Hand-over after today's visit. The customer supplies drive parts to builders of powered paddleboards, kayaks and small underwater vehicles. They want an underwater ducted propeller thruster that a builder can fix under a hull and plug in: about 300 a year, the same unit for every builder.

What they need:

- **Thrust:** 113 N ahead with the craft held still, and at least 70 N astern, from 24 V and 450 W. The unit must bear 113 N either way. No more than 3,000 rpm unloaded at 24 V.
- **Duty:** full power for an hour at a time.
- **Supply:** the craft's battery gives 22 to 25 V, fused at 30 A. Speed control must come with the thruster. The throttle signal is a 1.0 to 2.0 ms pulse, neutral at 1.5 ms, on a three-pin servo connector at 2.54 mm pitch. At least 1.5 m of cable.
- **Mounting:** flat against the hull, held by the two straps that the builders already fit: 30 mm webbing, 125 mm between centres.
- **Room:** 300 mm long, 150 mm wide and 210 mm down from the hull, cable not counted.
- **Mass:** 2.5 kg at most without cable, as people carry these boards.
- **Surroundings:** outdoors, fresh and salt water, sand and weed. IP68 at 10 m depth.
- **Abuse:** craft get run up the beach. Allow 450 N straight back on the front of the unit.
- **Service:** a damaged propeller is changed at the water's edge with hand tools. The motor and the electronics must each be replaceable without scrapping the other.

The price they can live with is about €490 a unit to the builder. They won't pay for tooling beyond roughly €3,000 in all.

Processes and suppliers are ours to choose.

The designer's answer:

**What 113 N asks of 450 W**

At 24 V, 450 W is 19 A. I expect about 70 percent of it at the shaft: 1.6 N m at 1,900 rpm is 1.6 × 199 rad/s = 318 W. An ideal open disc of 124 mm turns that into (2 × 1,000 × 0.0121 × 318²)^(1/3) = 135 N, so 113 N is possible but not generous.

That settles the diameter. Power for a given thrust rises as the disc shrinks. A 110 mm duct with a 99 mm propeller would want 318 × 124/99 = 398 W, or 89 percent of the battery's power at the shaft, more than I can count on. A duct at the 150 mm limit would use all the width and all but 3 mm of the depth, and want a heavier motor for its slower, stronger turning. I take 135 mm outside, a 127 mm throat and a 124 mm propeller, which leaves 1.5 mm at the tips. By my estimate a 119 mm propeller would give about 110 N at 19 A, 3 N short; at the same shaft power 113 N wants 119 × (113/110)^1.5 = 124 mm.

The propeller has four blades of 122 mm pitch, with a foil section alike both ways because it must also pull astern. At 119 mm, a pitch of 130 mm would take the 1.6 N m at 1,900 rpm. Torque at a given speed goes roughly with the cube of the diameter and the square of the pitch, so 124 mm wants 130 × (119/124)^1.5 = 122 mm. The duct's bore flares at both rims for the same reason.

**Direct drive, dry motor**

A 3:1 gear would cut the motor's torque to about 0.53 N m and shorten its 52 mm stack, but the gear stage takes much of that length back and adds grease, noise and cost. I drive directly with a bought frameless motor, 45 mm across, wound for 125 rpm a volt: 3,000 rpm unloaded at 24 V. It gives 1.6 N m rated and 2.4 N m peak. At 0.076 N m/A the rated torque takes 21 A in the motor and the peak 31 A, so a comparator cuts the bridges off at 32 A.

A flooded motor would need no shaft seals, but sand would enter its 0.4 mm air gap. So the pod is dry. Ten metres is 1 bar; I use two 3 bar lip seals, both facing the water, with grease between. O-rings of 1.5 mm cord, squeezed 20 percent, close the joints. The stator is bonded into an aluminium tube with a 3 mm wall, which the water cools.

The shaft is 316, ground where the seals run. The rear bearing, a 6900, is fixed; the front one, a 608, floats against a 30 N wave washer. Ahead, thrust passes from the hub through a thrust washer to a cone on the shaft, then through a circlip to the rear bearing and the cap's shoulder. The circlip's groove wall has 5.8 mm², so 113 N is 19 MPa. Astern, the washer's 30 N adds to the thrust: 143 N goes from the shaft's collar through the bearing to the tail cone and its six M3 screws.

A 3 mm cross pin carries torque only. At 2.4 N m each side sees 2.4/0.008 = 300 N, or 42 MPa in shear. The M6 nut is tightened to 3 N m, about 2,500 N of clamp. That is 164 MPa in the thread's 4.4 mm undercut, and about half the torque twists it with 90 MPa: together some 225 MPa, over the 205 MPa or so at which soft 316 yields. The shaft must be ordered in cold-drawn bar or the torque lowered, and either way the torque needs a wrench that measures it.

**Where the electronics go**

The speed controller could sit in the nose. Its board is 82 mm long, and ahead of the bulkhead that would stretch the whole unit to about 300 mm, the full limit, with its heat beside the motor's. Instead I put it between two plates at the hull. The bracket lies against the hull; 40 mm standoffs carry the base plate, and the pod and duct stand on that. The controller is potted solid in a piece of 40 × 25 mm box tube, 88 mm long, which leaves both strap lanes free. Two rubber buffers, squeezed by 3 mm, hold it in a shallow seat.

The board's heat goes through a silicone pad to the case's floor, over a window in the bracket. A flat hull closes that window from the other side, so most of the heat must run round the aluminium walls to the sides, which stand in open water.

Three phase leads leave the pod through a potted well in the bulkhead, drop through a 12 mm channel in the pylon and a grommet in the base, and meet the controller at bullet connectors. One 8 mm cable carries battery and throttle cores. A P-clip behind the rear strap takes its pull, and its jacket ends inside the resin, so water can't creep along it.

**Stiffness and knocks**

The pylon stands ahead of the standoffs and the duct behind them, so the base plate bends under thrust and tilts the propeller in its duct. I estimate 0.3 mm in aluminium. Acetal is about 25 times softer and would use up the 1.5 mm gap several times over, so both plates are 6061.

The nose, fin and pylon can be acetal. A 450 N grounding bends the pylon's foot with 450 × 66.5 = 30 N m, about 4 MPa along its 75 mm chord. Steel inserts and sleeves take the screws' clamp, since acetal creeps.

The standoffs are harder pressed. Grounding gives each 112 N, or 2.25 N m at its ends. If the M5 stud took that alone it would see about 300 MPa, plus some 20 MPa of pull. The hexagon's shoulder shares the load, but I won't sign this off on paper. Soft A4 yields at 210 MPa, so the standoffs must be ordered in class 70, which yields at 450 MPa, or get M6 studs.

**Making 300 a year**

The tooling limit rules out an injection mould for the nose, so it is milled from a block, as are the two plates. The duct and the pod's round parts are turned. The propeller is investment cast in A356, heat treated to T6 and milled at the hub, because cutting four twisted blades from solid would take too much machine time. The controller's case is sawn tube with no holes to seal.

**Building and mending it**

The stator is bonded in the tube. The rotor goes in between centres with the cap already on its shaft, then come the bulkhead, the potted leads and the tail cone with its seals. The pod is leak tested before the propeller goes on. It then enters the nose, the nose goes on the base, and the duct slides over the propeller. The controller is laid in the bracket, and four screws close the stack.

At the water's edge, a 5 mm hexagon key takes off the spinner and a deep 10 mm socket the nut, which lies inside the duct's rim; the propeller draws out to the rear. Four bracket screws open the stack, and the phase leads part once their shrunk sleeves are cut.

**Check against the brief**

- Thrust ahead: to be tested. I estimate 110 × (124/119)^(2/3) = 113 N at 19 A. That only just reaches the target, and the pitch is an estimate too, so a trial propeller must pull 113 N on a scale before the casting pattern is made.
- Thrust astern, 70 N: to be tested; I estimate 80 N.
- Bearing 113 N either way: to be tested with the grounding load. The sections worked out here are lightly stressed by it; a standoff's stud sees about 80 MPa.
- Unloaded speed: to be tested. 125 × 24 = 3,000 rpm is right at the limit, with no room for spread between motors, so the firmware must cap the speed or the motor be ordered with 125 rpm a volt as its maximum.
- An hour at full power: to be tested. The winding has no temperature sensor, and a flat hull closes the window under the controller. The winding needs a sensor that cuts the power, and the board's temperature must be worked out with the window shut.
- Supply and throttle: to be tested. The connector is as asked; the firmware is still to be written, and must hold the supply to 19 A and the motor to 22 A.
- Cable: met. The 5.25 turns of the coil alone are 1.5 m, and the whole is about 1.7 m, against 1.5 m asked.
- Straps: met. The notches are 35 mm wide for the 30 mm webbing, and 125 mm between centres as asked.
- Room: met, at 255 × 135 × 192 mm in 300 × 150 × 210 mm.
- Mass: met on estimate. My design figure is 2.0 kg, and adding up the groups gives 2.2 kg; the limit is 2.5 kg.
- IP68 at 10 m: to be tested.
- Salt water, sand and weed: not shown. The first two wait on the changes below, and weed must be run through the duct.
- Grounding, 450 N: to be tested, at the standoffs first, once they are the stronger ones.
- Service: met, with a small torque wrench in the kit. The potted controller is replaced whole, not repaired.
- Price and tooling: not costed; both need quotes, against €490 and €3,000, before release. Direct drive, the milled nose and the sawn case serve it, and the cast propeller is the piece that needs a pattern.

Some weak spots stay open. A side knock of some 200 N on the pod may close the tip gap, as the pylon is only 20 mm thick; the customer must say what knock to allow, and the pylon may have to be thicker. The seal track isn't hardened, so in silty water the shaft is a wearing part until the track gets a hard coating. The propeller is bare aluminium near stainless steel, with grease and no anode; an anode must be added, and the unit must be rinsed after salt water.

design.py (build123d, millimetres) builds the pieces and their assembly, and ends with product, the parts list, where each made piece names the folder of its shop programs. Its other words: bodies: what moves as one, the first standing still; joins: how the copies of a body hold; joints: a tree, each at 0 in the pose drawn; flexible: thin and springy; cables: drawn only; order: each copy with the way it comes from, and how far; show: about six seconds of the product at work; stands: false if it is held, hung or bolted down; mounted: what a wall, door or bench holds; in_place: wound, tied or threaded where it sits; carries: the load of its use; yearly: how many are made in a year; spec: the ratings, loads, sizes and flows of such a product; drives: what moves each axis; tolerances: datums, sizes and fits that matter, by piece. Part 1 of 2:

FILE: design.py
"""Ducted pod thruster, 24 V 450 W, on a strap bracket.

Sizes are laid out with x along the pod toward the nose, from the duct's front rim; HEADING then points the nose toward -y.
"""

import collections
import functools
import math

from build123d import *


HEADING = -90
EDGE = 0.4  # broken edges and lead-ins of small bores
LEAD_L, LEAD_H = 1, 0.4  # lead-in of a bore that an O-ring or a seal passes
CORD, GROOVE_W, GROOVE_H = 1.5, 2, 1.2  # O-ring cord and its groove: 20 % squeeze
SPIGOT_PLAY = 0.04  # comes off the diameter of each spigot that has an O-ring
CLEAR = {3: 3.4, 4: 4.5, 5: 5.5}  # ISO 273 clearance holes
SINK = {3: 6.72, 4: 8.96, 5: 11.2}  # ISO 10642 heads
PITCH = {3: 0.5, 4: 0.7, 5: 0.8, 6: 1}

# Boat outline, shared by base plate and bracket
BEAM, BEAM_X, SIDE_R = 90, 63, 245
PLATE_ROUND = 1

# Bracket
BRACKET_X, BRACKET_T = 60, 8
NOTCH_FROM, NOTCH_W, NOTCH_Y, NOTCH_R = 45, 35, 24.5, 3.2  # for webbing to 35 wide
HOOK_X, WAIST_X, WAIST_Y, BRACKET_END = 85, 88, 21, 98
WING_R, HOOK_R, WAIST_R = 5, 2, 12
SEAT_L, SEAT_W, SEAT_DEPTH, SEAT_R = 90, 41, 2, 2  # locates the controller case between the straps' lanes
WINDOW_L, WINDOW_W = 78, 32  # lets the water cool the case's floor
POCKET_R = 5.5
BRACKET_POCKET_X, BRACKET_POCKET_L, BRACKET_POCKET_W, BRACKET_POCKET_DEPTH = 66, 34, 38, 5

# P-clip that takes the supply cable's pull, behind the rear strap's lane
P_CLIP_X, P_CLIP_Y, P_CLIP_M = -88.5, 5.5, 5  # from the bracket's middle
P_CLIP_W, P_CLIP_T, P_CLIP_BEND, P_CLIP_LEGS = 12, 0.8, 1.5, 1.8  # the band
P_CLIP_HOLE, P_CLIP_SCREW_AT, P_CLIP_END = 5.3, 12.5, 18.5  # from the cable's axis
LINER_W, LINER_T, LINER_LIP, LINER_RUN, LINER_ARC = 14.4, 1.5, 0.8, 4.7, 281

# Standoffs
POST_M, POST_AF, POST_L, POST_STUD, POST_THREAD = 5, 8, 40, 6, 12
POST_PITCH_X, POST_PITCH_Y = 70, 52
POST_HOLE = 7.3

# Base plate
BASE_Z = BRACKET_T + POST_L
BASE_T = 10
BASE_BEVEL = 2  # under the rim
STERN_X, STERN_R = -42, 5
BOW_X, BOW_FROM, BOW_R = 196, 165, 2.5
BASE_RIM, BASE_POCKET_DEPTH = 6, 6.5
BASE_POCKETS = [(-22, 20, 10), (34, 88, 4), (102, 138, 11)]  # from x, to x, distance from the middle
CRADLE_DEPTH, CRADLE_R = 1, 5
BUFFER_D, BUFFER_L, BUFFER_HOLE, BUFFER_SUNK = 16, 25, 15.5, 5  # two rubber buffers, squeezed by 3, press the controller case into its seat

# Duct
DUCT_D, DUCT_RIM, DUCT_L, DUCT_ROUND = 135, 3, 44, 1.2
DUCT_WALL, DUCT_FLARE, DUCT_BLEND = 4, 7, 20  # the bore flares to both rims; the wall between gives the screws one diameter of thread
DUCT_M, DUCT_SCREW_PITCH = 4, 22
DUCT_SUNK = 1  # brings the screws' tips flush with the bore
AXIS_Z = BASE_Z + BASE_T - CRADLE_DEPTH + DUCT_D / 2
DUCT_SCREWS = [(-DUCT_L - DUCT_SCREW_PITCH) / 2, (-DUCT_L + DUCT_SCREW_PITCH) / 2]

# Ball bearings and lip seals
Bearing = collections.namedtuple("Bearing", "bore width race_d balls ball_d")
FRONT_BEARING, REAR_BEARING = Bearing(8, 7, 12.2, 7, 4), Bearing(10, 6, 13.8, 9, 3.2)  # 608 and 6900
BEARING_D, BEARING_LAND = 22, 19  # shoulders touch the outer ring only
BEARING_PLAY, BEARING_CORNER = 0.1, 0.3
WAVE_OD, WAVE_ID, WAVE_T, WAVE_FREE, WAVE_HIGH = 21.6, 17.8, 0.3, 2.06, 1.2  # drawn free, into bearing and seat
SEAL_D, SEAL_W, SEAL_LIP, SEAL_GRIP = 18, 5, 9.6, 0.2  # pressure seals with a short lip, whose rubber is larger than its bore

# Tail cone
TAIL_X, TAIL_L, TAIL_END_D, TAIL_D = 1, 33, 20, 50.5
TAIL_BULGE = (14, 20)  # a point of its arc
SEAL_BACK, TAIL_WEB, TAIL_HOLE = 15, 3, 11  # both seals face the water, which presses them against this web
TAIL_SPIGOT, TAIL_GROOVE_AT, TAIL_ROOM = 6, 2, 17  # the room clears the circlip
TAIL_M, TAIL_SCREWS, TAIL_PCD, TAIL_FIRST, TAIL_CBORE = 3, 6, 37, 20, 6
TAIL_GRIP = 14  # under the screws' heads
TAIL_MOUTH, TAIL_MOUTH_AT = 7, 18  # a spot face takes the feather edge off each counterbore

# Rear cap
CAP_X = TAIL_X + TAIL_L
CAP_D, CAP_L, CAP_CHAMFER = 52, 11, 0.7
CAP_SPIGOT_D, CAP_SPIGOT_L, CAP_GROOVE_AT = 48, 5, 1.5
CAP_THREAD, CAP_PITCH, CAP_RELIEF, CAP_REACH = 47, 1, 2, 13
CAP_HOLLOW_D, CAP_WEB, CAP_TAP = 42, 2, 7
CAP_SEAT = TAIL_SPIGOT + REAR_BEARING.width

# Motor: 12 slots, 10 poles
STATOR_D, STATOR_BORE, STACK_L, SLOTS = 45, 28.8, 52, 12
YOKE, TOOTH_W, TOOTH_TIP, SLOT_MOUTH = 2.5, 3.6, 0.8, 2
COIL_T, COIL_END = 2, 5
AIR_GAP, POLES, MAGNET_T, MAGNET_GAP, ROTOR_BORE = 0.4, 10, 2.5, 1, 10
ROTOR_SLEEVE, ROTOR_LEAD = 0.15, 1  # a steel sleeve guards the magnets, and its chamfer leads the rotor into the stator
BOND = 0.05  # glue line, on the diameter

# Motor tube
TUBE_X = CAP_X + CAP_L
TUBE_D, TUBE_SHOWN = 51, 66
TUBE_L, SOCKET_D, SOCKET_PLAY, NOSE_GAP = 87, 49, 0.1, 0.2
TUBE_SEAL_L, TUBE_THREAD_TO, TUBE_RELIEF_TO = 6, 14, 16
STATOR_SEAT, FRONT_BORE = 66, 42
MOUTH_D, MOUTH_L = 43, 7.5  # lets the bulkhead's O-ring pass the screw holes unsqueezed
RADIAL_M, RADIAL_SCREWS, RADIAL_FROM_END, RADIAL_SUNK = 3, 3, 4.5, 0.3
STATOR_X = TUBE_X + STATOR_SEAT - STACK_L

# Front bulkhead
BULKHEAD_SPIGOT, BULKHEAD_FLANGE, BULKHEAD_GROOVE_AT = 14, 8, 2
BULKHEAD_X = TUBE_X + TUBE_L - BULKHEAD_SPIGOT
BULKHEAD_L = BULKHEAD_SPIGOT + BULKHEAD_FLANGE
BULKHEAD_SEAT = FRONT_BEARING.width + WAVE_HIGH
BULKHEAD_RECESS_D, BULKHEAD_RECESS = 17, 3  # clear of the inner ring
RADIAL_TAP, NOSE_TAP = 6.5, 9.2
LEAD_D, LEAD_HOLE, LEAD_R, LEAD_APART = 3.6, 4.2, 15.5, 19  # phase leads, 2.5 mm2, so many degrees apart
WELL_L, WELL_W, WELL_DEPTH, WELL_AT = 17, 7, 6, 15
PORT_M, PORT_TAP = 4, 7.2  # leak test port, on the axis
PORT_SEAT_D, PORT_SEAT, PORT_CORD = 6.3, 0.8, 1

# Nose fairing, with fin and pylon
NOSE_X = TUBE_X + TUBE_SHOWN
NOSE_L, NOSE_REAR_D, NOSE_D, NOSE_WIDEST, NOSE_TIP_R = 81, 52, 57, 22, 3
FIN_T, FIN_REAR, FIN_FRONT, FIN_FOOT, FIN_PEAK, FIN_TIP_R, FIN_ROUND = 4, 16, 63, 15, 70, 4.5, 1.5
PYLON_H = AXIS_Z - BASE_Z - BASE_T
PYLON_FROM, PYLON_TO, PYLON_EDGE_R = 2, 81, 1.5
PYLON_T = 20
BLEND_R = 3
NOSE_M, NOSE_SCREWS, NOSE_PCD, NOSE_CBORE = 4, 4, 36, 7.3
NOSE_MOUTH, NOSE_MOUTH_AT = 8.5, 52.3  # a spot face takes the feather edge off each counterbore
NOSE_GRIP = 12  # under the screws' heads
LIMITER_BORE, LIMITER_D, LIMITER_HOLE = 4.3, 6.1, 6  # steel sleeves take the screws' clamp off the acetal; it is squeezed 0.1 to their length, and drawn so
SOCKET_L = BULKHEAD_X + BULKHEAD_L - NOSE_X
ROOM_W, ROOM_H, ROOM_DEPTH, ROOM_LOW = 15, 40, 19, 2  # for the leads and the test screw
CHANNEL_AT, CHANNEL_D = 41, 12
LEAD_SWING = 1  # the leads swing this far ahead in the channel, for a bend of three diameters
GROMMET_BORE, GROMMET_D, GROMMET_FLANGE, GROMMET_PANEL, GROMMET_ROOM = 8, 16, 2, 1.5, 18  # the base is sunk from above to the panel that it grips
FOOT_M, FOOT_SCREW_AT = 5, 16  # either side of the channel
INSERT_D, INSERT_PITCH, INSERT_L, INSERT_HOLE, INSERT_HOLE_L = 8, 1, 10, 7.3, 13  # the screws clamp steel to the base, not acetal
DOWEL_D, DOWEL_L, DOWEL_IN_BASE, DOWELS_AT = 3, 12, 6, (-27, 25)
DOWEL_PILOT, DOWEL_IN_PYLON = 2.5, 6.3

# Propeller and spinner
PROP_D, PROP_PITCH, BLADES, PROP_TURNED = 124, 122, 4, -25
HUB_FRONT, HUB_D, HUB_L, ROOT_R = -1, 19, 31, 2.5
HUB_BORE = 8
HUB_X = HUB_FRONT - HUB_L
BLADE_ROWS = [  # distance from the axis, leading edge, trailing edge, thickness
    (6, -3.5, 3.5, 3), (12, -7, 7.5, 3), (20, -12, 13, 2.8), (30, -16.5, 18, 2.5), (40, -18.5, 22, 2.2), (50, -20, 24.5, 2), (65, -20, 25, 1.7)]
BLADE_EDGE = 1.4  # blunt enough to fill
THRUST_D, THRUST_T = 17, 5  # this washer takes the nut's clamp and the thrust to the shaft's cone, and keeps sand and line from the seals
PIN_D, PIN_L, PIN_SLOT_L, PIN_SLOT_W, PIN_SLOT_DEPTH = 3, 14, 16, 3.2, 4.5  # a slot in each end, so the hub drives either way round
PIN_AT = 2.5  # inside the hub, and clear of the slot's floor: the pin carries torque only
PIN_X = HUB_FRONT - PIN_AT
SPINNER_L, SPINNER_TIP_R = 33, 4.5
SPINNER_ROOM_D, SPINNER_ROOM, SPINNER_TAP = 13, 9.5, 9
SPINNER_KEY, SPINNER_KEY_DEPTH = 5.1, 6  # socket in the tip for a 5 mm hexagon key (ISO 2936)
SPINNER_PILOT, SPINNER_PILOT_DEPTH = 5.2, 8  # the broach's hole

# Shaft
NUT_M, WASHER_T, SHAFT_THREAD_L, SHAFT_RELIEF = 6, 1.6, 17, 2
SHAFT_X = HUB_X - SHAFT_THREAD_L
HUB_SEAT_D, TRACK_D, COLLAR_D = 7.98, 9.98, 12  # the seals' lips pass the pin's hole untouched
CONE_ANGLE = 20  # from the hub's seat up to the track: it leads the lips on, and is the thrust washer's shoulder
FRONT_JOURNAL_D, REAR_JOURNAL_D = 8.009, 10.009  # m5
CLIP_GROOVE_D, CLIP_GROOVE_W, CLIP_T = 9.6, 1.1, 1  # DIN 471
REAR_BEARING_X = CAP_X + TAIL_SPIGOT
SHAFT_L = BULKHEAD_X + FRONT_BEARING.width - SHAFT_X

# Speed controller, potted solid in a box tube that has no holes
CASE_W, CASE_WALL = 40, 2
CASE_L, CASE_H = 88, 25  # leaves both straps' lanes free
CASE_Z = BRACKET_T - SEAT_DEPTH
BOARD_L, BOARD_W, BOARD_T, BOARD_MIDDLE = 82, 35, 1.6, 2  # its middle lies ahead of its origin, and in the middle of the case
PAD_L, PAD_W, PAD_T, PAD_MIDDLE, PAD_ROOM = 70, 30, 2, 6, 5  # carries and insulates the board; the resin closes all round it
BOARD_X, BOARD_Z = BRACKET_X - BOARD_MIDDLE, CASE_Z + CASE_WALL + PAD_T
WIRE_Z = 23  # where the wires enter the resin
JACKET_IN, CORE_GAP = 7, 0.2  # the cable's jacket ends inside the resin, which seals each core singly
PHASE_PAD_X, PHASE_PAD_YS = 24, (8.5, -2.5, -13.5)
BATTERY_PAD_X, BATTERY_PAD_PITCH = -26, 7.2
SIGNAL_PAD_X, SIGNAL_PAD_PITCH = -31, 4
POWER_HOLE, SIGNAL_HOLE = 3, 0.7
BULLET_D, BULLET_L, BULLET_TAPER, BULLET_CUP = 6.5, 24, 0.8, 7  # the phase leads part here, so controller and pod come off alone
BULLET_X, BULLET_YS = BRACKET_X + CASE_L / 2 + 3, (8, 0, -8)

# Cable, coiled as it is sold
CABLE_D, CORE_D, SIGNAL_D = 8, 3, 1.3  # the battery cores are 2.5 mm2 with thin walls
COIL_X, COIL_Y, COIL_R, COIL_PITCH = -171, -19, 46, 9.2
COIL_FROM, COIL_TO = 0.25, 5.5  # turns
TIE_W, TIE_T, TIE_HEAD, TIES_AT = 3.6, 1.2, (6.4, 6.2, 4.6), (4.67, 5.2)
PLUG_L, PLUG_W, PLUG_T, PLUG_PITCH = 14, 8, 2.6, 2.54  # JR servo plug

UP = (Align.CENTER, Align.CENTER, Align.MIN)
DOWN = (Align.CENTER, Align.CENTER, Align.MAX)
FORE, AFT, RISE, FALL = (1, 0, 0), (-1, 0, 0), (0, 0, 1), (0, 0, -1)


def half_beam(x):
    """Half the width of the boat outline at x."""
    return BEAM / 2 - SIDE_R + math.sqrt(SIDE_R**2 - (x - BEAM_X) ** 2)


def around(radius, count, first):
    """(y, z) of places evenly spaced about the x axis."""
    return [(radius * math.cos(a), radius * math.sin(a)) for a in (math.radians(first + 360 * k / count) for k in range(count))]


def grooved(x, d):
    """The corners of an O-ring groove that begins at x in a spigot of diameter d, toward +x."""
    top, root = (d - SPIGOT_PLAY) / 2, d / 2 - GROOVE_H
    return [(x, top), (x, root), (x + GROOVE_W, root), (x + GROOVE_W, top)]


def relief_d(thread, pitch):
    """DIN 76 undercut behind an outside thread."""
    return thread - 1.6 * pitch


def drill_tapped(plane, m, depth):
    """Cuts a blind tapped hole below the plane's origin: the thread, then the tap drill's run-out."""
    with Locations(plane):
        Cylinder(m / 2, depth, align=DOWN, mode=Mode.SUBTRACT)
        Cylinder((m - PITCH[m]) / 2, depth + 1.6 * PITCH[m], align=DOWN, mode=Mode.SUBTRACT)


def countersink(plane, m, depth, sunk=0):
    """Cuts a clearance hole for an ISO 10642 screw whose head lies flush in the plane, or sunk below it."""
    mouth = SINK[m] / 2 + sunk
    with Locations(plane):
        Cylinder(CLEAR[m] / 2, depth, align=DOWN, mode=Mode.SUBTRACT)
        Cone(m / 2, mouth, mouth - m / 2, align=DOWN, mode=Mode.SUBTRACT)


def strap_outline():
    """The bracket's plan, about its own middle."""
    side = lambda x: half_beam(BEAM_X + x)
    hook = NOTCH_FROM + NOTCH_W
    with BuildSketch() as plan:
        with BuildLine():
            TangentArc((0, side(0)), (NOTCH_FROM, side(NOTCH_FROM)), tangent=(1, 0))
            Polyline((NOTCH_FROM, side(NOTCH_FROM)), (NOTCH_FROM, NOTCH_Y), (hook, NOTCH_Y), (hook, side(hook)), (HOOK_X, side(HOOK_X)), (WAIST_X, WAIST_Y))
            TangentArc((BRACKET_END, 0), (WAIST_X, WAIST_Y), tangent=(0, 1))
            mirror(about=Plane.XZ)
            mirror(about=Plane.YZ)
        make_face()
        for x, y, radius in [(NOTCH_FROM, side(NOTCH_FROM), WING_R), (NOTCH_FROM, NOTCH_Y, NOTCH_R), (hook, NOTCH_Y, NOTCH_R),
                             (hook, side(hook), HOOK_R), (HOOK_X, side(HOOK_X), HOOK_R), (WAIST_X, WAIST_Y, WAIST_R)]:
            fillet([v for v in plan.vertices() if math.dist((abs(v.X), abs(v.Y)), (x, y)) < 0.01], radius)
    return plan.sketch


def bracket_pockets():
    with BuildSketch() as pockets:
        with GridLocations(2 * BRACKET_POCKET_X, 0, 2, 1):
            RectangleRounded(BRACKET_POCKET_L, BRACKET_POCKET_W, POCKET_R)
    return pockets.sketch


def bracket_window():
    with BuildSketch() as window:
        RectangleRounded(WINDOW_L, WINDOW_W, POCKET_R)
    return window.sketch


def case_seat():
    with BuildSketch(Plane.XY.offset(CASE_Z)) as seat:
        RectangleRounded(SEAT_L, SEAT_W, SEAT_R)
    return seat.sketch


POSTS = [(i * POST_PITCH_X / 2, j * POST_PITCH_Y / 2) for i in (-1, 1) for j in (-1, 1)]
BUFFERS = [(BRACKET_X + i * POST_PITCH_X / 2, 0) for i in (-1, 1)]
P_CLIP_SCREW = (P_CLIP_X, P_CLIP_Y - P_CLIP_SCREW_AT)
CHANNEL_X = NOSE_X + CHANNEL_AT
FOOT_SCREWS = [-FOOT_SCREW_AT, FOOT_SCREW_AT]


def below(x, y, z=0):
    """A plane that looks down."""
    return Plane((x, y, z), x_dir=(1, 0, 0), z_dir=(0, 0, -1))


def facing(x, y, z, way):
    """A plane that looks along the x axis, forward (1) or aft (-1)."""
    return Plane((x, y, z), x_dir=(0, 1, 0), z_dir=(way, 0, 0))


def radial(x, radius, angle):
    """A plane that looks outward from the x axis."""
    (y, z), = around(1, 1, angle)
    return Plane((x, radius * y, radius * z), x_dir=(1, 0, 0), z_dir=(0, y, z))


RADIAL_ANGLES = [90 + 360 * k / RADIAL_SCREWS for k in range(RADIAL_SCREWS)]
RADIAL_HEAD_R = (SOCKET_D - SOCKET_PLAY) / 2 - RADIAL_SUNK
TAIL_HOLES = around(TAIL_PCD / 2, TAIL_SCREWS, TAIL_FIRST)
NOSE_HOLES = around(NOSE_PCD / 2, NOSE_SCREWS, 45)
LEAD_HOLES = [around(LEAD_R, 1, 270 + side * LEAD_APART)[0] for side in (1, 0, -1)]


def make_bracket():
    with BuildPart() as bracket:
        extrude(strap_outline(), BRACKET_T)
        fillet(bracket.edges().group_by(Axis.Z)[-1], PLATE_ROUND)
        extrude(bracket_window(), BRACKET_T, mode=Mode.SUBTRACT)
        extrude(bracket_pockets(), BRACKET_POCKET_DEPTH, mode=Mode.SUBTRACT)
        for x, y in POSTS:
            countersink(below(x, y), POST_M, BRACKET_T)
        extrude(case_seat(), SEAT_DEPTH, mode=Mode.SUBTRACT)
        with Locations(P_CLIP_SCREW):
            Cylinder(P_CLIP_M / 2, BRACKET_T, align=UP, mode=Mode.SUBTRACT)
    return bracket.part


def boat_outline():
    """The base plate's plan."""
    with BuildSketch() as plan:
        with BuildLine():
            side = ThreePointArc(*[(x, half_beam(x)) for x in (STERN_X, BEAM_X, BOW_FROM)])
            TangentArc(side @ 1, (BOW_X, 0), tangent=side % 1)
            Line((STERN_X, 0), side @ 0)
            mirror(about=Plane.XZ)
        make_face()
        fillet(plan.vertices().group_by(Axis.X)[0], STERN_R)
        fillet(plan.vertices().sort_by(Axis.X)[-1], BOW_R)
    return plan.sketch


def base_pockets():
    with BuildSketch() as pockets:
        for start, end, inner in BASE_POCKETS:
            with Locations((start, inner)):
                Rectangle(end - start, BEAM, align=Align.MIN)
        with Locations((BEAM_X, BEAM / 2 - SIDE_R)):
            Circle(SIDE_R - BASE_RIM, mode=Mode.INTERSECT)
        fillet(pockets.vertices(), POCKET_R)
        mirror(about=Plane.XZ)
    return pockets.sketch


def make_base_plate():
    with BuildPart() as base:
        extrude(boat_outline(), BASE_T)
        fillet(base.edges().group_by(Axis.Z)[-1], PLATE_ROUND)
        chamfer(base.edges().group_by(Axis.Z)[0], BASE_BEVEL)
        extrude(base_pockets(), BASE_POCKET_DEPTH, mode=Mode.SUBTRACT)
        with BuildSketch(Plane.XY.offset(AXIS_Z - BASE_Z)) as cradle:  # the duct's seat
            Rectangle(DUCT_L + CRADLE_R, DUCT_D / 2, align=(Align.MAX, Align.MIN))
            with Locations((CRADLE_R - DUCT_ROUND, 0)):
                Rectangle(DUCT_L, DUCT_D / 2, align=(Align.MAX, Align.MIN))
            fillet(cradle.vertices().group_by(Axis.X)[-1].sort_by(Axis.Y)[-1], CRADLE_R)
        revolve(axis=Axis((0, 0, AXIS_Z - BASE_Z), (1, 0, 0)), mode=Mode.SUBTRACT)
        for x, y in POSTS:
            drill_tapped(below(BRACKET_X + x, y), POST_M, POST_HOLE)
        with Locations(*BUFFERS):
            Cylinder(BUFFER_HOLE / 2, BUFFER_SUNK, align=UP, mode=Mode.SUBTRACT)
            Cone(BUFFER_HOLE / 2 + EDGE, BUFFER_HOLE / 2, EDGE, align=UP, mode=Mode.SUBTRACT)
        for x in DUCT_SCREWS:
            countersink(below(x, 0), DUCT_M, BASE_T, DUCT_SUNK)
        for x in FOOT_SCREWS:
            countersink(below(CHANNEL_X + x, 0), FOOT_M, BASE_T)
        with Locations(*[(CHANNEL_X + x, 0) for x in DOWELS_AT]):
            Cylinder(DOWEL_PILOT / 2, BASE_T, align=UP, mode=Mode.SUBTRACT)
            with Locations((0, 0, BASE_T)):
                Cylinder(DOWEL_D / 2, DOWEL_IN_BASE, align=DOWN, mode=Mode.SUBTRACT)
        with Locations((CHANNEL_X, 0)):
            Cylinder(CHANNEL_D / 2, BASE_T, align=UP, mode=Mode.SUBTRACT)
            with Locations((0, 0, GROMMET_PANEL)):
                Cylinder(GROMMET_ROOM / 2, BASE_T, align=UP, mode=Mode.SUBTRACT)
    return base.part


def duct_section():
    outer, rim, throat = DUCT_D / 2, DUCT_D / 2 - DUCT_RIM, DUCT_D / 2 - DUCT_WALL
    with BuildSketch() as wall:
        Polygon((0, rim), (0, outer), (-DUCT_L, outer), (-DUCT_L, rim), (DUCT_FLARE - DUCT_L, throat), (-DUCT_FLARE, throat), align=None)
        fillet(wall.vertices().filter_by_position(Axis.Y, rim, outer), DUCT_ROUND)
        fillet(wall.vertices().group_by(Axis.Y)[0], DUCT_BLEND)
    return wall.sketch


def make_duct():
    with BuildPart() as duct:
        revolve(duct_section(), axis=Axis.X)
        with Locations(*[radial(x, DUCT_D / 2, 270) for x in DUCT_SCREWS]):
            Cylinder(DUCT_M / 2, 2 * DUCT_WALL, align=DOWN, mode=Mode.SUBTRACT)
    return duct.part


def nose_profile():
    """Half the nose's section along its axis."""
    crest = (NOSE_WIDEST, NOSE_D / 2)
    with BuildSketch() as profile:
        with BuildLine():
            TangentArc(crest, (0, NOSE_REAR_D / 2), tangent=(-1, 0))
            TangentArc(crest, (NOSE_L, 0), tangent=(1, 0))
            Line((0, 0), (0, NOSE_REAR_D / 2))
            mirror(about=Plane.XZ)
        make_face()
        fillet(profile.vertices().sort_by(Axis.X)[-1], NOSE_TIP_R)
        split(bisect_by=Plane.ZX)
    return profile.sketch


def fin_outline():
    with BuildSketch(Plane.XZ) as outline:
        Polygon((FIN_REAR, FIN_FOOT), (FIN_FRONT, FIN_FOOT), (FIN_REAR, FIN_PEAK), align=None)
        fillet(outline.vertices().sort_by(Axis.Y)[-1], FIN_TIP_R)
    return outline.sketch


def pylon_section():
    with BuildSketch(Plane.XY.offset(-PYLON_H)) as section:
        with BuildLine():
            ThreePointArc((PYLON_FROM, 0), ((PYLON_FROM + PYLON_TO) / 2, PYLON_T / 2), (PYLON_TO, 0))
            mirror(about=Plane.XZ)
        make_face()
        fillet(section.vertices(), PYLON_EDGE_R)
    return section.sketch


@functools.cache
def nose_skin():
    with BuildPart() as fin:
        extrude(fin_outline(), FIN_T / 2, both=True)
        fillet(fin.edges().filter_by(Plane.XZ).filter_by(lambda e: e.center().Z > FIN_FOOT + 1), FIN_ROUND)
    with BuildPart() as skin:
        revolve(nose_profile(), axis=Axis.X)
        add(fin.part)
        extrude(pylon_section(), PYLON_H)
        fillet(skin.edges().filter_by(GeomType.BSPLINE), BLEND_R)
    return skin.part


def lead_room():
    with BuildSketch(facing(SOCKET_L, 0, -ROOM_LOW, 1)) as room:
        SlotOverall(ROOM_H, ROOM_W, rotation=90)
    return room.sketch


CHANNEL_L = PYLON_H - ROOM_LOW - (ROOM_H - ROOM_W) / 2


def make_nose_fairing():
    with BuildPart() as nose:
        add(nose_skin())
        with Locations(facing(0, 0, 0, 1)):
            Cylinder(SOCKET_D / 2, SOCKET_L, align=UP, mode=Mode.SUBTRACT)
            Cone(SOCKET_D / 2 + EDGE, SOCKET_D / 2, EDGE, align=UP, mode=Mode.SUBTRACT)
        extrude(lead_room(), ROOM_DEPTH, mode=Mode.SUBTRACT)
        with Locations(*[facing(SOCKET_L + NOSE_GRIP, y, z, 1) for y, z in NOSE_HOLES]):
            Cylinder(NOSE_CBORE / 2, NOSE_L, align=UP, mode=Mode.SUBTRACT)
            Cylinder(LIMITER_HOLE / 2, NOSE_GRIP, align=DOWN, mode=Mode.SUBTRACT)
        with Locations(*[facing(NOSE_MOUTH_AT, y, z, 1) for y, z in NOSE_HOLES]):
            Cylinder(NOSE_MOUTH / 2, NOSE_L, align=UP, mode=Mode.SUBTRACT)
        with Locations((CHANNEL_AT, 0, -PYLON_H)):
            Cylinder(CHANNEL_D / 2, CHANNEL_L, align=UP, mode=Mode.SUBTRACT)
        with Locations(*[(CHANNEL_AT + x, 0, -PYLON_H) for x in FOOT_SCREWS]):
            Cylinder(INSERT_HOLE / 2, INSERT_HOLE_L, align=UP, mode=Mode.SUBTRACT)
        with Locations(*[(CHANNEL_AT + x, 0, -PYLON_H) for x in DOWELS_AT]):
            Cylinder(DOWEL_D / 2, DOWEL_IN_PYLON, align=UP, mode=Mode.SUBTRACT)
            Cylinder(DOWEL_PILOT / 2, DOWEL_IN_PYLON + 1, align=UP, mode=Mode.SUBTRACT)
    return nose.part


def tube_bore():
    """The motor tube's inside, from the rear: O-ring bore, thread, stator seat, front bore, mouth."""
    seal, thread, seat, front = CAP_SPIGOT_D / 2, CAP_THREAD / 2, STATOR_D / 2, FRONT_BORE / 2
    return [(0, seal + LEAD_H), (LEAD_L, seal), (TUBE_SEAL_L, seal), (TUBE_SEAL_L + seal - thread, thread), (TUBE_RELIEF_TO, thread), (TUBE_RELIEF_TO, seat + EDGE),
            (TUBE_RELIEF_TO + EDGE, seat), (STATOR_SEAT, seat), (STATOR_SEAT, front), (TUBE_L - MOUTH_L - LEAD_L, front), (TUBE_L - MOUTH_L, MOUTH_D / 2),
            (TUBE_L - EDGE, MOUTH_D / 2), (TUBE_L, MOUTH_D / 2 + EDGE)]


def tube_outside():
    """From the front: the end that lies in the nose, then the length in view."""
    end, step = (SOCKET_D - SOCKET_PLAY) / 2, TUBE_SHOWN - NOSE_GAP
    return [(TUBE_L, end - EDGE), (TUBE_L - EDGE, end), (step, end), (step, TUBE_D / 2), (0, TUBE_D / 2)]


def make_motor_tube():
    with BuildPart() as tube:
        with BuildSketch():
            Polygon(*tube_bore(), *tube_outside(), align=None)
        revolve(axis=Axis.X)
        for angle in RADIAL_ANGLES:
            countersink(radial(TUBE_L - RADIAL_FROM_END, SOCKET_D / 2, angle), RADIAL_M, SOCKET_D - FRONT_BORE, SOCKET_D / 2 - RADIAL_HEAD_R)
    return tube.part


def bulkhead_outside():
    """From the rear: spigot with its O-ring groove, the land under the radial screws, then the flange."""
    spigot, land, flange, step = (FRONT_BORE - SPIGOT_PLAY) / 2, (MOUTH_D - SOCKET_PLAY) / 2, (SOCKET_D - SOCKET_PLAY) / 2, BULKHEAD_SPIGOT - MOUTH_L
    return [(0, spigot - EDGE), (EDGE, spigot), *grooved(BULKHEAD_GROOVE_AT, FRONT_BORE), (step, spigot), (step + land - spigot, land), (BULKHEAD_SPIGOT, land),
            (BULKHEAD_SPIGOT, flange), (BULKHEAD_L - EDGE, flange), (BULKHEAD_L, flange - EDGE)]


def bulkhead_bore():
    """From the rear: the floating bearing's seat, and a recess behind its inner ring."""
    seat, recess = BEARING_D / 2, BULKHEAD_RECESS_D / 2
    return [(0, seat + EDGE), (EDGE, seat), (BULKHEAD_SEAT, seat), (BULKHEAD_SEAT, recess), (BULKHEAD_SEAT + BULKHEAD_RECESS, recess)]


def lead_well():
    with BuildSketch(facing(BULKHEAD_L, 0, -WELL_AT, -1)) as well:
        SlotOverall(WELL_L, WELL_W)
    return well.sketch


def make_front_bulkhead():
    with BuildPart() as bulkhead:
        with BuildSketch():
            Polygon(*bulkhead_outside(), (BULKHEAD_L, 0), (BULKHEAD_SEAT + BULKHEAD_RECESS, 0), *reversed(bulkhead_bore()), align=None)
        revolve(axis=Axis.X)
        extrude(lead_well(), WELL_DEPTH, mode=Mode.SUBTRACT)
        with Locations(*[facing(0, y, z, 1) for y, z in LEAD_HOLES]):
            Cylinder(LEAD_HOLE / 2, BULKHEAD_L, align=UP, mode=Mode.SUBTRACT)
        for y, z in NOSE_HOLES:
            drill_tapped(facing(BULKHEAD_L, y, z, 1), NOSE_M, NOSE_TAP)
        for angle in RADIAL_ANGLES:
            drill_tapped(radial(BULKHEAD_SPIGOT - RADIAL_FROM_END, MOUTH_D / 2, angle), RADIAL_M, RADIAL_TAP)
        with Locations(facing(BULKHEAD_L, 0, 0, 1)):
            Cylinder(PORT_SEAT_D / 2, PORT_SEAT, align=DOWN, mode=Mode.SUBTRACT)
            Cylinder(PORT_M / 2, PORT_TAP, align=DOWN, mode=Mode.SUBTRACT)
            Cylinder((PORT_M - PITCH[PORT_M]) / 2, BULKHEAD_L, align=DOWN, mode=Mode.SUBTRACT)
    return bulkhead.part


def cap_outside():
    """From the rear: the ring in view, spigot with its O-ring groove, undercut and thread."""
    ring, spigot, thread, relief = CAP_D / 2, (CAP_SPIGOT_D - SPIGOT_PLAY) / 2, CAP_THREAD / 2, relief_d(CAP_THREAD, CAP_PITCH) / 2
    shoulder, end = CAP_L + CAP_SPIGOT_L, CAP_L + CAP_REACH
    return [(0, ring - CAP_CHAMFER), (CAP_CHAMFER, ring), (CAP_L - EDGE, ring), (CAP_L, ring - EDGE), (CAP_L, spigot), *grooved(CAP_L + CAP_GROOVE_AT, CAP_SPIGOT_D),
            (shoulder - EDGE, spigot), (shoulder, spigot - EDGE), (shoulder, relief), (shoulder + CAP_RELIEF, relief), (shoulder + CAP_RELIEF, thread),
            (end - CAP_CHAMFER, thread), (end, thread - CAP_CHAMFER)]


def cap_bore():
    """From the rear: one bore for the tail cone's spigot and the fixed bearing, its shoulder, and the hollow round the windings."""
    seat, land, hollow = BEARING_D / 2, BEARING_LAND / 2, CAP_HOLLOW_D / 2
    return [(0, seat + LEAD_H), (LEAD_L, seat), (CAP_SEAT, seat), (CAP_SEAT, land), (CAP_SEAT + CAP_WEB, land), (CAP_SEAT + CAP_WEB, hollow), (CAP_L + CAP_REACH, hollow)]


def make_rear_cap():
    with BuildPart() as cap:
        with BuildSketch():
            Polygon(*cap_outside(), *reversed(cap_bore()), align=None)
        revolve(axis=Axis.X)
        for y, z in TAIL_HOLES:
            drill_tapped(facing(0, y, z, -1), TAIL_M, CAP_TAP)
    return cap.part


TAIL_ARC = [(0, TAIL_END_D / 2), TAIL_BULGE, (TAIL_L, TAIL_D / 2)]
TAIL_TOTAL = TAIL_L + TAIL_SPIGOT - BEARING_PLAY


def tail_spigot():
    spigot = (BEARING_D - SPIGOT_PLAY) / 2
    return [(TAIL_L, spigot), *grooved(TAIL_L + TAIL_GROOVE_AT, BEARING_D), (TAIL_TOTAL - EDGE, spigot), (TAIL_TOTAL, spigot - EDGE)]


def tail_bore():
    """From the front: the dry room round shaft and circlip, and the hole in the web."""
    return [(TAIL_TOTAL, TAIL_ROOM / 2), (SEAL_BACK + TAIL_WEB, TAIL_ROOM / 2), (SEAL_BACK + TAIL_WEB, TAIL_HOLE / 2)]


def seal_bore():
    """From the rear: lead-in, the seals' bore, and the web behind them."""
    return [(0, SEAL_D / 2 + LEAD_H), (LEAD_L, SEAL_D / 2), (SEAL_BACK, SEAL_D / 2), (SEAL_BACK, TAIL_HOLE / 2)]


def make_tail_cone():
    with BuildPart() as cone:
        with BuildSketch():
            with BuildLine():
                ThreePointArc(*TAIL_ARC)
                Polyline(TAIL_ARC[-1], *tail_spigot(), *tail_bore(), *reversed(seal_bore()), TAIL_ARC[0])
            make_face()
        revolve(axis=Axis.X)
        with Locations(*[facing(TAIL_L - TAIL_GRIP, y, z, -1) for y, z in TAIL_HOLES]):
            Cylinder(TAIL_CBORE / 2, TAIL_L, align=UP, mode=Mode.SUBTRACT)
            Cylinder(CLEAR[TAIL_M] / 2, TAIL_GRIP, align=DOWN, mode=Mode.SUBTRACT)
        with Locations(*[facing(TAIL_MOUTH_AT, y, z, -1) for y, z in TAIL_HOLES]):
            Cylinder(TAIL_MOUTH / 2, TAIL_L, align=UP, mode=Mode.SUBTRACT)
    return cone.part


REAR_JOURNAL = REAR_BEARING_X - SHAFT_X
ROTOR_SEAT = STATOR_X - SHAFT_X
FRONT_JOURNAL = BULKHEAD_X - SHAFT_X
CLIP_GROOVE_AT = REAR_JOURNAL - CLIP_GROOVE_W
COLLAR_AT = REAR_JOURNAL + REAR_BEARING.width
TRACK_AT = HUB_FRONT + THRUST_T - SHAFT_X
ROTOR_SEAT_D = ROTOR_BORE - BOND


def cone_length(d):
    """How far behind the seal track the shaft's cone has the diameter d."""
    return (TRACK_D - d) / 2 / math.tan(math.radians(CONE_ANGLE))


def shaft_outside():
    """From the rear: M6 thread, undercut, hub seat, cone, seal track, circlip groove, journal, collar, rotor seat, journal."""
    thread, relief, hub, track = NUT_M / 2, relief_d(NUT_M, PITCH[NUT_M]) / 2, HUB_SEAT_D / 2, TRACK_D / 2
    rear, collar, seat, front, shoulder = REAR_JOURNAL_D / 2, COLLAR_D / 2, ROTOR_SEAT_D / 2, FRONT_JOURNAL_D / 2, SHAFT_THREAD_L + SHAFT_RELIEF
    return [(0, thread - CAP_CHAMFER), (CAP_CHAMFER, thread), (SHAFT_THREAD_L, thread), (SHAFT_THREAD_L, relief), (shoulder, relief), (shoulder, hub - LEAD_H), (shoulder + LEAD_L, hub),
            (TRACK_AT - cone_length(HUB_SEAT_D), hub), (TRACK_AT, track), (CLIP_GROOVE_AT, track), (CLIP_GROOVE_AT, CLIP_GROOVE_D / 2), (REAR_JOURNAL, CLIP_GROOVE_D / 2),
            (REAR_JOURNAL, rear), (COLLAR_AT, rear), (COLLAR_AT, collar), (ROTOR_SEAT, collar), (ROTOR_SEAT, seat), (FRONT_JOURNAL - EDGE, seat), (FRONT_JOURNAL, seat - EDGE),
            (FRONT_JOURNAL, front), (SHAFT_L - EDGE, front), (SHAFT_L, front - EDGE)]


def make_shaft():
    with BuildPart() as shaft:
        with BuildSketch():
            Polygon((0, 0), *shaft_outside(), (SHAFT_L, 0), align=None)
        revolve(axis=Axis.X)
        with Locations((PIN_X - SHAFT_X, 0, 0)):
            Cylinder(PIN_D / 2, COLLAR_D, mode=Mode.SUBTRACT)
    return shaft.part


def thrust_outside():
    """From the front."""
    rim = THRUST_D / 2
    return [(THRUST_T, rim - EDGE), (THRUST_T - EDGE, rim), (EDGE, rim), (0, rim - EDGE)]


def thrust_bore():
    """From the front: the cone that lies on the shaft's, then the plain bore."""
    return [(THRUST_T, TRACK_D / 2), (THRUST_T - cone_length(HUB_BORE), HUB_BORE / 2), (0, HUB_BORE / 2)]


def make_thrust_washer():
    with BuildPart() as washer:
        with BuildSketch():
            Polygon(*thrust_outside(), *reversed(thrust_bore()), align=None)
        revolve(axis=Axis.X)
    return washer.part


def blade_section(d, lead, trail, thick, count=40):
    """A round-edged foil, alike both ways, that follows the pitch helix in a plane d from the axis."""
    rise, points = PROP_PITCH / (2 * math.pi), []
    for k in range(count):
        a = math.radians(90 + 360 * k / count)
        w = (lead + trail) / 2 + (trail - lead) / 2 * math.cos(a)
        h = (BLADE_EDGE + (thick - BLADE_EDGE) * math.sin(a) ** 2) / 2 * math.sin(a) / math.sqrt(math.sin(a) ** 2 + BLADE_EDGE / (trail - lead) * math.cos(a) ** 2)
        slope = math.atan(rise * d / (d * d + w * w))
        points.append((h * math.cos(slope) - rise * math.atan2(w, d), d, w + h * math.sin(slope)))
    return Face(Wire([Edge.make_spline(points, periodic=True, parameters=list(range(count + 1)))]))


def blade_loft():
    """One blade along y, before its tip is trimmed."""
    with BuildPart() as blade:
        loft([blade_section(*row) for row in BLADE_ROWS])
    return blade.part


def bladed_hub():
    with BuildPart() as blade:
        add(blade_loft())
        Cylinder(PROP_D / 2, HUB_L, rotation=(0, 90, 0), mode=Mode.INTERSECT)
    with BuildPart() as wheel:
        Cylinder(HUB_D / 2, HUB_L, rotation=(0, 90, 0))
        add([blade.part.rotate(Axis.X, 360 * (k + 0.5) / BLADES) for k in range(BLADES)])
        fillet(wheel.edges().filter_by(GeomType.BSPLINE).filter_by(lambda e: math.hypot((e @ 0.5).Y, (e @ 0.5).Z) < HUB_D / 2 + 0.1), ROOT_R)
    return wheel.part


def pin_slot():
    with BuildSketch(facing(HUB_L / 2, 0, 0, -1)) as slot:
        SlotOverall(PIN_SLOT_L, PIN_SLOT_W, rotation=90)
    return slot.sketch


def make_propeller():
    with BuildPart() as slot:
        extrude(pin_slot(), PIN_SLOT_DEPTH)
        fillet(slot.edges().group_by(Axis.X)[0], PIN_D / 2)
    with BuildPart() as propeller:
        add(bladed_hub())
        Cylinder(HUB_BORE / 2, HUB_L, rotation=(0, 90, 0), mode=Mode.SUBTRACT)
        chamfer(propeller.edges().filter_by(GeomType.CIRCLE).filter_by(lambda e: e.radius < HUB_BORE), EDGE)
        add([slot.part, slot.part.rotate(Axis.Z, 180)], mode=Mode.SUBTRACT)
    return propeller.part


def spinner_profile():
    """Half the spinner's section; it points toward -x."""
    with BuildSketch() as profile:
        with BuildLine():
            TangentArc((0, HUB_D / 2), (-SPINNER_L, 0), tangent=(-1, 0))
            Line((0, 0), (0, HUB_D / 2))
            mirror(about=Plane.XZ)
        make_face()
        fillet(profile.vertices().sort_by(Axis.X)[0], SPINNER_TIP_R)
        split(bisect_by=Plane.ZX)
    return profile.sketch


def spinner_tip():
    return spinner_profile().bounding_box().min.X


def make_spinner():
    with BuildPart() as spinner:
        revolve(spinner_profile(), axis=Axis.X)
        with Locations(facing(0, 0, 0, -1)):
            Cylinder(SPINNER_ROOM_D / 2, SPINNER_ROOM, align=UP, mode=Mode.SUBTRACT)
        drill_tapped(facing(-SPINNER_ROOM, 0, 0, 1), NUT_M, SPINNER_TAP)
        with Locations(facing(spinner_tip(), 0, 0, 1)):
            Cylinder(SPINNER_PILOT / 2, 2 * SPINNER_PILOT_DEPTH, mode=Mode.SUBTRACT)
        with BuildSketch(facing(spinner_tip(), 0, 0, 1)):
            RegularPolygon(SPINNER_KEY / 2, 6, major_radius=False)
        extrude(amount=SPINNER_KEY_DEPTH, mode=Mode.SUBTRACT)
    return spinner.part


def make_controller_case():
    with BuildPart() as case:
        with BuildSketch(Plane.YZ):
            with Locations((0, CASE_H / 2)):
                Rectangle(CASE_W, CASE_H)
                Rectangle(CASE_W - 2 * CASE_WALL, CASE_H - 2 * CASE_WALL, mode=Mode.SUBTRACT)
        extrude(amount=CASE_L / 2, both=True)
    return case.part


WIRE_HOLES = [*[((PHASE_PAD_X, y), POWER_HOLE) for y in PHASE_PAD_YS], *[((BATTERY_PAD_X, side * BATTERY_PAD_PITCH / 2), POWER_HOLE) for side in (-1, 1)],
              *[((SIGNAL_PAD_X, side * SIGNAL_PAD_PITCH), SIGNAL_HOLE) for side in (-1, 0, 1)]]


def make_controller_board():
    with BuildPart() as board:
        with BuildSketch():
            with Locations((BOARD_MIDDLE, 0)):
                Rectangle(BOARD_L, BOARD_W)
            for place, d in WIRE_HOLES:
                with Locations(place):
                    Circle(d / 2, mode=Mode.SUBTRACT)
        extrude(amount=BOARD_T)
    return board.part


def make_thermal_pad():
    """In the board's plan; the rooms for the solder joints are open to the edge, so that the resin fills them."""
    with BuildPart() as pad:
        with BuildSketch():
            with Locations((PAD_MIDDLE, 0)):
                Rectangle(PAD_L, PAD_W)
            with Locations((PHASE_PAD_X, max(PHASE_PAD_YS) - PAD_W / 2)):
                SlotCenterToCenter(PAD_W, PAD_ROOM, rotation=90, mode=Mode.SUBTRACT)
            with Locations((BATTERY_PAD_X - PAD_ROOM / 2, 0)):
                RectangleRounded(2 * PAD_ROOM, BATTERY_PAD_PITCH + PAD_ROOM, PAD_ROOM / 2, mode=Mode.SUBTRACT)
        extrude(amount=PAD_T)
    return pad.part


# Bought parts

JACKET_X = BRACKET_X - CASE_L / 2 + JACKET_IN
BOARD_AT = Vector(BOARD_X, 0, BOARD_Z)


def wire_way(start, pad):
    """Points and headings of a wire that runs level from its start, then bends down to its pad on the board."""
    start, end = Vector(start), BOARD_AT + (*pad, BOARD_T)
    corner = Vector(end.X, start.Y, start.Z)
    level, down = (corner - start).normalized(), (end - corner).normalized()
    radius = min((corner - start).length, (end - corner).length)
    way = [(start, level), (corner - level * radius, level), (corner + down * radius, down), (end, down)]
    return [step for k, step in enumerate(way) if k == 0 or step[0] != way[k - 1][0]]


PHASE_WAYS = [wire_way((BULLET_X + BULLET_CUP, y, WIRE_Z), (PHASE_PAD_X, pad_y)) for y, pad_y in zip(BULLET_YS, PHASE_PAD_YS)]
BATTERY_WAYS = [wire_way((JACKET_X, side * (CORE_D + CORE_GAP) / 2, WIRE_Z + 1), (BATTERY_PAD_X, side * BATTERY_PAD_PITCH / 2)) for side in (1, -1)]
SIGNAL_WAYS = [wire_way((JACKET_X, side * (SIGNAL_D + CORE_GAP), WIRE_Z - 2), (SIGNAL_PAD_X, side * SIGNAL_PAD_PITCH)) for side in (-1, 0, 1)]


def wire_room(d, way):
    """What a wire takes of the resin, on into its hole; in the board's coordinates."""
    way = [(point - BOARD_AT, heading) for point, heading in [*way, (way[-1][0] + way[-1][1] * BOARD_T, way[-1][1])]]
    with BuildPart() as room:
        with BuildLine() as path:
            for (start, heading), (end, next_heading) in zip(way, way[1:]):
                Line(start, end) if heading == next_heading else TangentArc(start, end, tangent=heading)
        with BuildSketch(Plane(way[0][0], z_dir=way[0][1])):
            Circle(d / 2)
        sweep(path=path.line)
    return room.part


def make_case_potting():
    """The epoxy that fills the whole case; in the board's coordinates. The board's parts are not taken out of it."""
    wires = [wire_room(d, way) for d, ways in ((LEAD_D, PHASE_WAYS), (CORE_D, BATTERY_WAYS), (SIGNAL_D, SIGNAL_WAYS)) for way in ways]
    pad = make_thermal_pad()
    with BuildPart() as potting:
        with Locations((BOARD_MIDDLE, 0, -PAD_T)):
            Box(CASE_L, CASE_W - 2 * CASE_WALL, CASE_H - 2 * CASE_WALL, align=UP)
        with Locations((BOARD_MIDDLE, 0, 0)):
            Box(BOARD_L, BOARD_W, BOARD_T, align=UP, mode=Mode.SUBTRACT)
        with Locations((0, 0, -PAD_T)):
            add(pad, mode=Mode.SUBTRACT)
        with Locations(facing(JACKET_X - BOARD_X, 0, WIRE_Z - BOARD_Z, -1)):
            Cylinder(CABLE_D / 2, JACKET_IN, align=UP, mode=Mode.SUBTRACT)
        add(wires, mode=Mode.SUBTRACT)
    return potting.part


def make_lead_potting():
    """In the bulkhead's coordinates."""
    with BuildPart() as potting:
        extrude(lead_well(), WELL_DEPTH)
        with Locations(*[facing(0, y, z, 1) for y, z in LEAD_HOLES]):
            Cylinder(LEAD_HOLE / 2, BULKHEAD_L, align=UP)
            Cylinder(LEAD_D / 2, BULKHEAD_L, align=UP, mode=Mode.SUBTRACT)
    return potting.part


YOKE_R = (STATOR_D - BOND) / 2 - YOKE


def make_stator_stack():
    with BuildPart() as stack:
        with BuildSketch():
            Circle((STATOR_D - BOND) / 2)
            Circle(YOKE_R, mode=Mode.SUBTRACT)
            Circle(STATOR_BORE / 2 + TOOTH_TIP)
            with PolarLocations(0, SLOTS):
                Rectangle(YOKE_R + 1, TOOTH_W, align=(Align.MIN, Align.CENTER))
            with PolarLocations(STATOR_BORE / 2, SLOTS, start_angle=180 / SLOTS):
                Rectangle(3 * TOOTH_TIP, SLOT_MOUTH, mode=Mode.SUBTRACT)
            Circle(STATOR_BORE / 2, mode=Mode.SUBTRACT)
        extrude(amount=STACK_L)
    return stack.part


def make_stator_windings():
    """One coil round each tooth."""
    inner, outer = STATOR_BORE / 2 + TOOTH_TIP, math.sqrt(YOKE_R**2 - (TOOTH_W / 2 + COIL_T) ** 2)
    with BuildPart() as coil:
        with BuildSketch(Plane.YZ.offset(inner)):
            with Locations((0, STACK_L / 2)):
                SlotOverall(STACK_L + 2 * COIL_END, TOOTH_W + 2 * COIL_T, rotation=90)
                Rectangle(TOOTH_W, STACK_L, mode=Mode.SUBTRACT)
        extrude(amount=outer - inner)
    with BuildPart() as windings:
        with PolarLocations(0, SLOTS):
            add(coil.part)
    return windings.part


def make_rotor():
    outer = STATOR_BORE / 2 - AIR_GAP
    with BuildPart() as rotor:
        Cylinder(outer, STACK_L, align=UP)
        chamfer(rotor.edges().filter_by(GeomType.CIRCLE), ROTOR_LEAD)
        with BuildSketch():
            Circle(ROTOR_BORE / 2)
            with PolarLocations(outer - ROTOR_SLEEVE, POLES):
                Rectangle(MAGNET_T, MAGNET_GAP, align=(Align.MAX, Align.CENTER))  # between the magnets
        extrude(amount=STACK_L, mode=Mode.SUBTRACT)
    return rotor.part


def make_ring(bore, outside, width):
    with BuildPart() as ring:
        Cylinder(outside / 2, width, align=UP)
        Cylinder(bore / 2, width, align=UP, mode=Mode.SUBTRACT)
    return ring.part


def make_bearing_inner(size):
    """The inner ring; its balls turn with it and have no cage."""
    with BuildPart() as ring:
        add(make_ring(size.bore, size.race_d, size.width))
        chamfer(ring.edges().filter_by(GeomType.CIRCLE).filter_by(lambda e: e.radius < size.race_d / 2 - 1), BEARING_CORNER)
        with Locations((0, 0, size.width / 2)), PolarLocations((size.bore + BEARING_D) / 4, size.balls):
            Sphere(size.ball_d / 2, rotation=(0, 90, 0))
    return ring.part

def make_bearing_outer(size, shield=0.3, play=0.04):
    """The outer ring with its raceway and both shields."""
    ball_circle = (size.bore + BEARING_D) / 4
    with BuildPart() as ring:
        with BuildSketch(Plane.XZ) as section:
            with Locations((BEARING_D / 2, size.width / 2)):
                Rectangle((BEARING_D - BEARING_LAND) / 2, size.width, align=(Align.MAX, Align.CENTER))
                Rectangle((BEARING_D - size.race_d) / 2 - shield, size.width - 2 * shield, align=(Align.MAX, Align.CENTER))
            with Locations((ball_circle, size.width / 2)):
                Rectangle(2 * ball_circle - size.race_d, size.width - 6 * shield, mode=Mode.SUBTRACT)
                Circle(size.ball_d / 2 + play, mode=Mode.SUBTRACT)
            chamfer(section.vertices().group_by(Axis.X)[-1], BEARING_CORNER)
        revolve(axis=Axis.Z)
    return ring.part


def make_lip_seal():
    """The back, with its dust lip, lies on z = 0; the short sprung lip faces +z."""
    lip, rim, w = SEAL_LIP / 2, (SEAL_D + SEAL_GRIP) / 2, SEAL_W
    with BuildPart() as seal:
        with BuildSketch(Plane.XZ):
            Polygon((rim - 0.3, 0), (rim, 0.5), (rim, w - 0.5), (rim - 0.3, w), (rim - 1.1, w), (rim - 1.1, 1.6), (lip + 1.8, 1.6), (lip + 1.5, 2.2),
                    (lip + 1.9, 3.6), (lip + 1.1, 4), (lip, 3), (lip + 0.8, 1.4), (lip + 0.1, 0.3), (lip + 0.9, 0), align=None)
            with Locations((lip + 1.8, 2.8)):
                Circle(0.5)  # garter spring
        revolve(axis=Axis.Z)
    return seal.part


def make_o_ring(bore, cord=CORD):
    with BuildPart() as ring:
        Torus((bore + cord) / 2, cord / 2)
    return ring.part


def make_grommet():
    """The panel lies on z = 0."""
    with BuildPart() as grommet:
        with Locations((0, 0, -GROMMET_FLANGE), (0, 0, GROMMET_PANEL)):
            Cylinder(GROMMET_D / 2, GROMMET_FLANGE, align=UP)
        fillet(grommet.edges().filter_by(GeomType.CIRCLE), 0.4 * GROMMET_FLANGE)
        Cylinder(CHANNEL_D / 2, GROMMET_PANEL, align=UP)
        Cylinder(GROMMET_BORE / 2, GROMMET_D, mode=Mode.SUBTRACT)
    return grommet.part


def make_phase_connector():
    """Plug, socket and sleeve as one, simplified; a lead is soldered into each end."""
    with BuildPart() as connector:
        Cylinder(BULLET_D / 2, BULLET_L, align=UP)
        chamfer(connector.edges().filter_by(GeomType.CIRCLE), BULLET_TAPER)
        with Locations((0, 0, 0), (0, 0, BULLET_L - BULLET_CUP)):
            Cylinder(LEAD_D / 2, BULLET_CUP, align=UP, mode=Mode.SUBTRACT)
    return connector.part


def make_wave_washer():
    wave, turns = (WAVE_FREE - WAVE_T) / 2, [math.radians(10 * k) for k in range(36)]
    rims = [Edge.make_spline([(d / 2 * math.cos(a), d / 2 * math.sin(a), wave + wave * math.cos(3 * a)) for a in turns], periodic=True) for d in (WAVE_ID, WAVE_OD)]
    with BuildPart() as washer:
        extrude(Face.make_surface_from_curves(*rims), WAVE_T, dir=(0, 0, 1))
    return washer.part


def make_circlip(lug=3.3, back=1.8, gap=2.4, wide=3):
    inner = CLIP_GROOVE_D / 2
    with BuildPart() as clip:
        with BuildSketch():
            with Locations((0, 0.2 * back)):
                Circle(inner + 0.8 * back)
            Rectangle(gap + 2 * wide, inner + lug, align=(Align.CENTER, Align.MAX))
            Circle(inner + lug, mode=Mode.INTERSECT)
            Circle(inner, mode=Mode.SUBTRACT)
            Rectangle(gap, inner + lug, align=(Align.CENTER, Align.MAX), mode=Mode.SUBTRACT)
            with Locations((0, -inner - lug / 2)), GridLocations(gap + wide, 0, 2, 1):
                Circle(wide / 4, mode=Mode.SUBTRACT)  # for the pliers
        extrude(amount=CLIP_T)
    return clip.part


def make_screw(m, length, head):
    """head: "cap" (ISO 4762), "flat" (ISO 10642, whose length includes the head) or "button" (ISO 7380)."""
    key = {"cap": {3: 2.5, 4: 3}, "flat": {3: 2, 4: 2.5, 5: 3}, "button": {4: 2.5, 5: 3}}[head][m]
    top = {"cap": m, "flat": 0, "button": 0.55 * m}[head]
    with BuildPart() as screw:
        Cylinder(m / 2, length, align=DOWN)
        chamfer(screw.edges().sort_by(Axis.Z)[0], m / 10)
        if head == "cap":
            Cylinder((1.5 * m + 1) / 2, top, align=UP)
            chamfer(screw.edges().sort_by(Axis.Z)[-1], m / 10)
        elif head == "flat":
            Cone(m / 2, SINK[m] / 2, (SINK[m] - m) / 2, align=DOWN)
        else:
            Cylinder(0.95 * m, top, align=UP)
            fillet(screw.edges().sort_by(Axis.Z)[-1], 0.85 * top)
        with BuildSketch(Plane.XY.offset(top)):
            RegularPolygon(key / 2, 6, major_radius=False)
        extrude(amount=-0.44 * m, mode=Mode.SUBTRACT)
    return screw.part


def hexagon_bar(flats, length):
    with BuildPart() as bar:
        Cylinder(0.59 * flats, length, align=UP)
        chamfer(bar.edges().filter_by(GeomType.CIRCLE), 0.08 * flats)
        with BuildSketch():
            RegularPolygon(flats / 2, 6, major_radius=False)
        extrude(amount=length, mode=Mode.INTERSECT)
    return bar.part


def make_standoff():
    with BuildPart() as standoff:
        add(hexagon_bar(POST_AF, POST_L))
        Cylinder(POST_M / 2, POST_THREAD, align=UP, mode=Mode.SUBTRACT)
        with Locations((0, 0, POST_L)):
            Cylinder(POST_M / 2, POST_STUD, align=UP)
        chamfer(standoff.edges().sort_by(Axis.Z)[-1], EDGE)
    return standoff.part


def make_buffer():
    with BuildPart() as buffer:
        Cylinder(BUFFER_D / 2, BUFFER_L, align=DOWN)
        chamfer(buffer.edges().filter_by(GeomType.CIRCLE), EDGE)
    return buffer.part


P_CLIP_AXIS = P_CLIP_T + LINER_T + CABLE_D / 2


def make_p_clip_band():
    """The lower leg lies on z = 0, the cable runs along y, the screw stands at +x."""
    loop, bend, upper = P_CLIP_AXIS - P_CLIP_T / 2, P_CLIP_BEND + P_CLIP_T / 2, P_CLIP_LEGS - P_CLIP_T / 2
    fall = math.degrees(math.asin((P_CLIP_AXIS - upper - bend) / (loop + bend)))
    knee = (loop + bend) * math.cos(math.radians(fall))
    with BuildPart() as band:
        with BuildLine(Plane.XZ) as path:
            Line((P_CLIP_END, P_CLIP_T / 2), (0, P_CLIP_T / 2))
            CenterArc((0, P_CLIP_AXIS), loop, -90, -270 - fall)
            CenterArc((knee, upper + bend), bend, 180 - fall, 90 + fall)
            Line((knee, upper), (P_CLIP_END, upper))
        with BuildSketch(facing(P_CLIP_END, 0, P_CLIP_T / 2, -1)):
            Rectangle(P_CLIP_W, P_CLIP_T)
        sweep(path=path.line)
        with Locations((P_CLIP_SCREW_AT, 0)):
            Cylinder(P_CLIP_HOLE / 2, P_CLIP_LEGS, align=UP, mode=Mode.SUBTRACT)
        fillet(band.edges().filter_by(Axis.Z).group_by(Axis.X)[-1], 0.4 * P_CLIP_W)
    return band.part


def make_p_clip_liner():
    """A rubber channel that grips the band's edges; the screw presses its lips flat on the bracket."""
    with BuildPart() as liner:
        with BuildSketch(Plane.YZ) as channel:
            with Locations((0, (P_CLIP_T + LINER_T - LINER_LIP) / 2)):
                Rectangle(LINER_W, P_CLIP_T + LINER_T + LINER_LIP)
            with Locations((0, P_CLIP_T / 2)):
                Rectangle(P_CLIP_W + 0.1, P_CLIP_T + 0.1, mode=Mode.SUBTRACT)
            Rectangle(P_CLIP_W - 4, 2 * LINER_LIP, mode=Mode.SUBTRACT)
        extrude(amount=LINER_RUN)
        revolve(channel.sketch, axis=Axis((0, 0, P_CLIP_AXIS), (0, 1, 0)), revolution_arc=LINER_ARC)
        split(bisect_by=Plane.XY)
    return liner.part


def make_lock_nut():
    with BuildPart() as nut:
        add(hexagon_bar(10, 5.2))
        Cylinder(9.4 / 2, 7, align=UP)
        chamfer(nut.edges().sort_by(Axis.Z)[-1], 0.7)
        Cylinder(NUT_M / 2, 7, align=UP, mode=Mode.SUBTRACT)
    return nut.part


def make_pin(d, length):
    with BuildPart() as pin:
        Cylinder(d / 2, length, align=UP)
        chamfer(pin.edges().filter_by(GeomType.CIRCLE), d / 10)
    return pin.part


def make_servo_plug():
    """The wires enter at x = 0."""
    with BuildPart() as plug:
        Box(PLUG_L, PLUG_W, PLUG_T, align=(Align.MIN, Align.CENTER, Align.MIN))
        chamfer(plug.edges().filter_by(Axis.X).group_by(Axis.Z)[0], 0.6)  # keys it in the receiver
        with Locations((0.65 * PLUG_L, 0, PLUG_T)), GridLocations(0, PLUG_PITCH, 1, 3):
            Box(2.5, 1.4, 1.2, mode=Mode.SUBTRACT)  # latch windows
        with Locations((0, 0, PLUG_T / 2), (PLUG_L, 0, PLUG_T / 2)), GridLocations(0, PLUG_PITCH, 1, 3):
            Box(6, 1.5, 1.5, mode=Mode.SUBTRACT)
    return plug.part


def make_cable_tie():
    """Drawn round all turns of the coil, about the top one, which runs along y; the head lies inside the coil, at -x."""
    stack = COIL_PITCH * int(COIL_TO - COIL_FROM - 1)
    with BuildPart() as tie:
        with BuildSketch(Plane.XZ):
            with Locations((0, -stack / 2)):
                SlotCenterToCenter(stack, CABLE_D + 2 * TIE_T, rotation=90)
                SlotCenterToCenter(stack, CABLE_D, rotation=90, mode=Mode.SUBTRACT)
        extrude(amount=TIE_W / 2, both=True)
        with Locations((-CABLE_D / 2, 0, 0)):
            Box(*reversed(TIE_HEAD), align=(Align.MAX, Align.CENTER, Align.CENTER))
    return tie.part
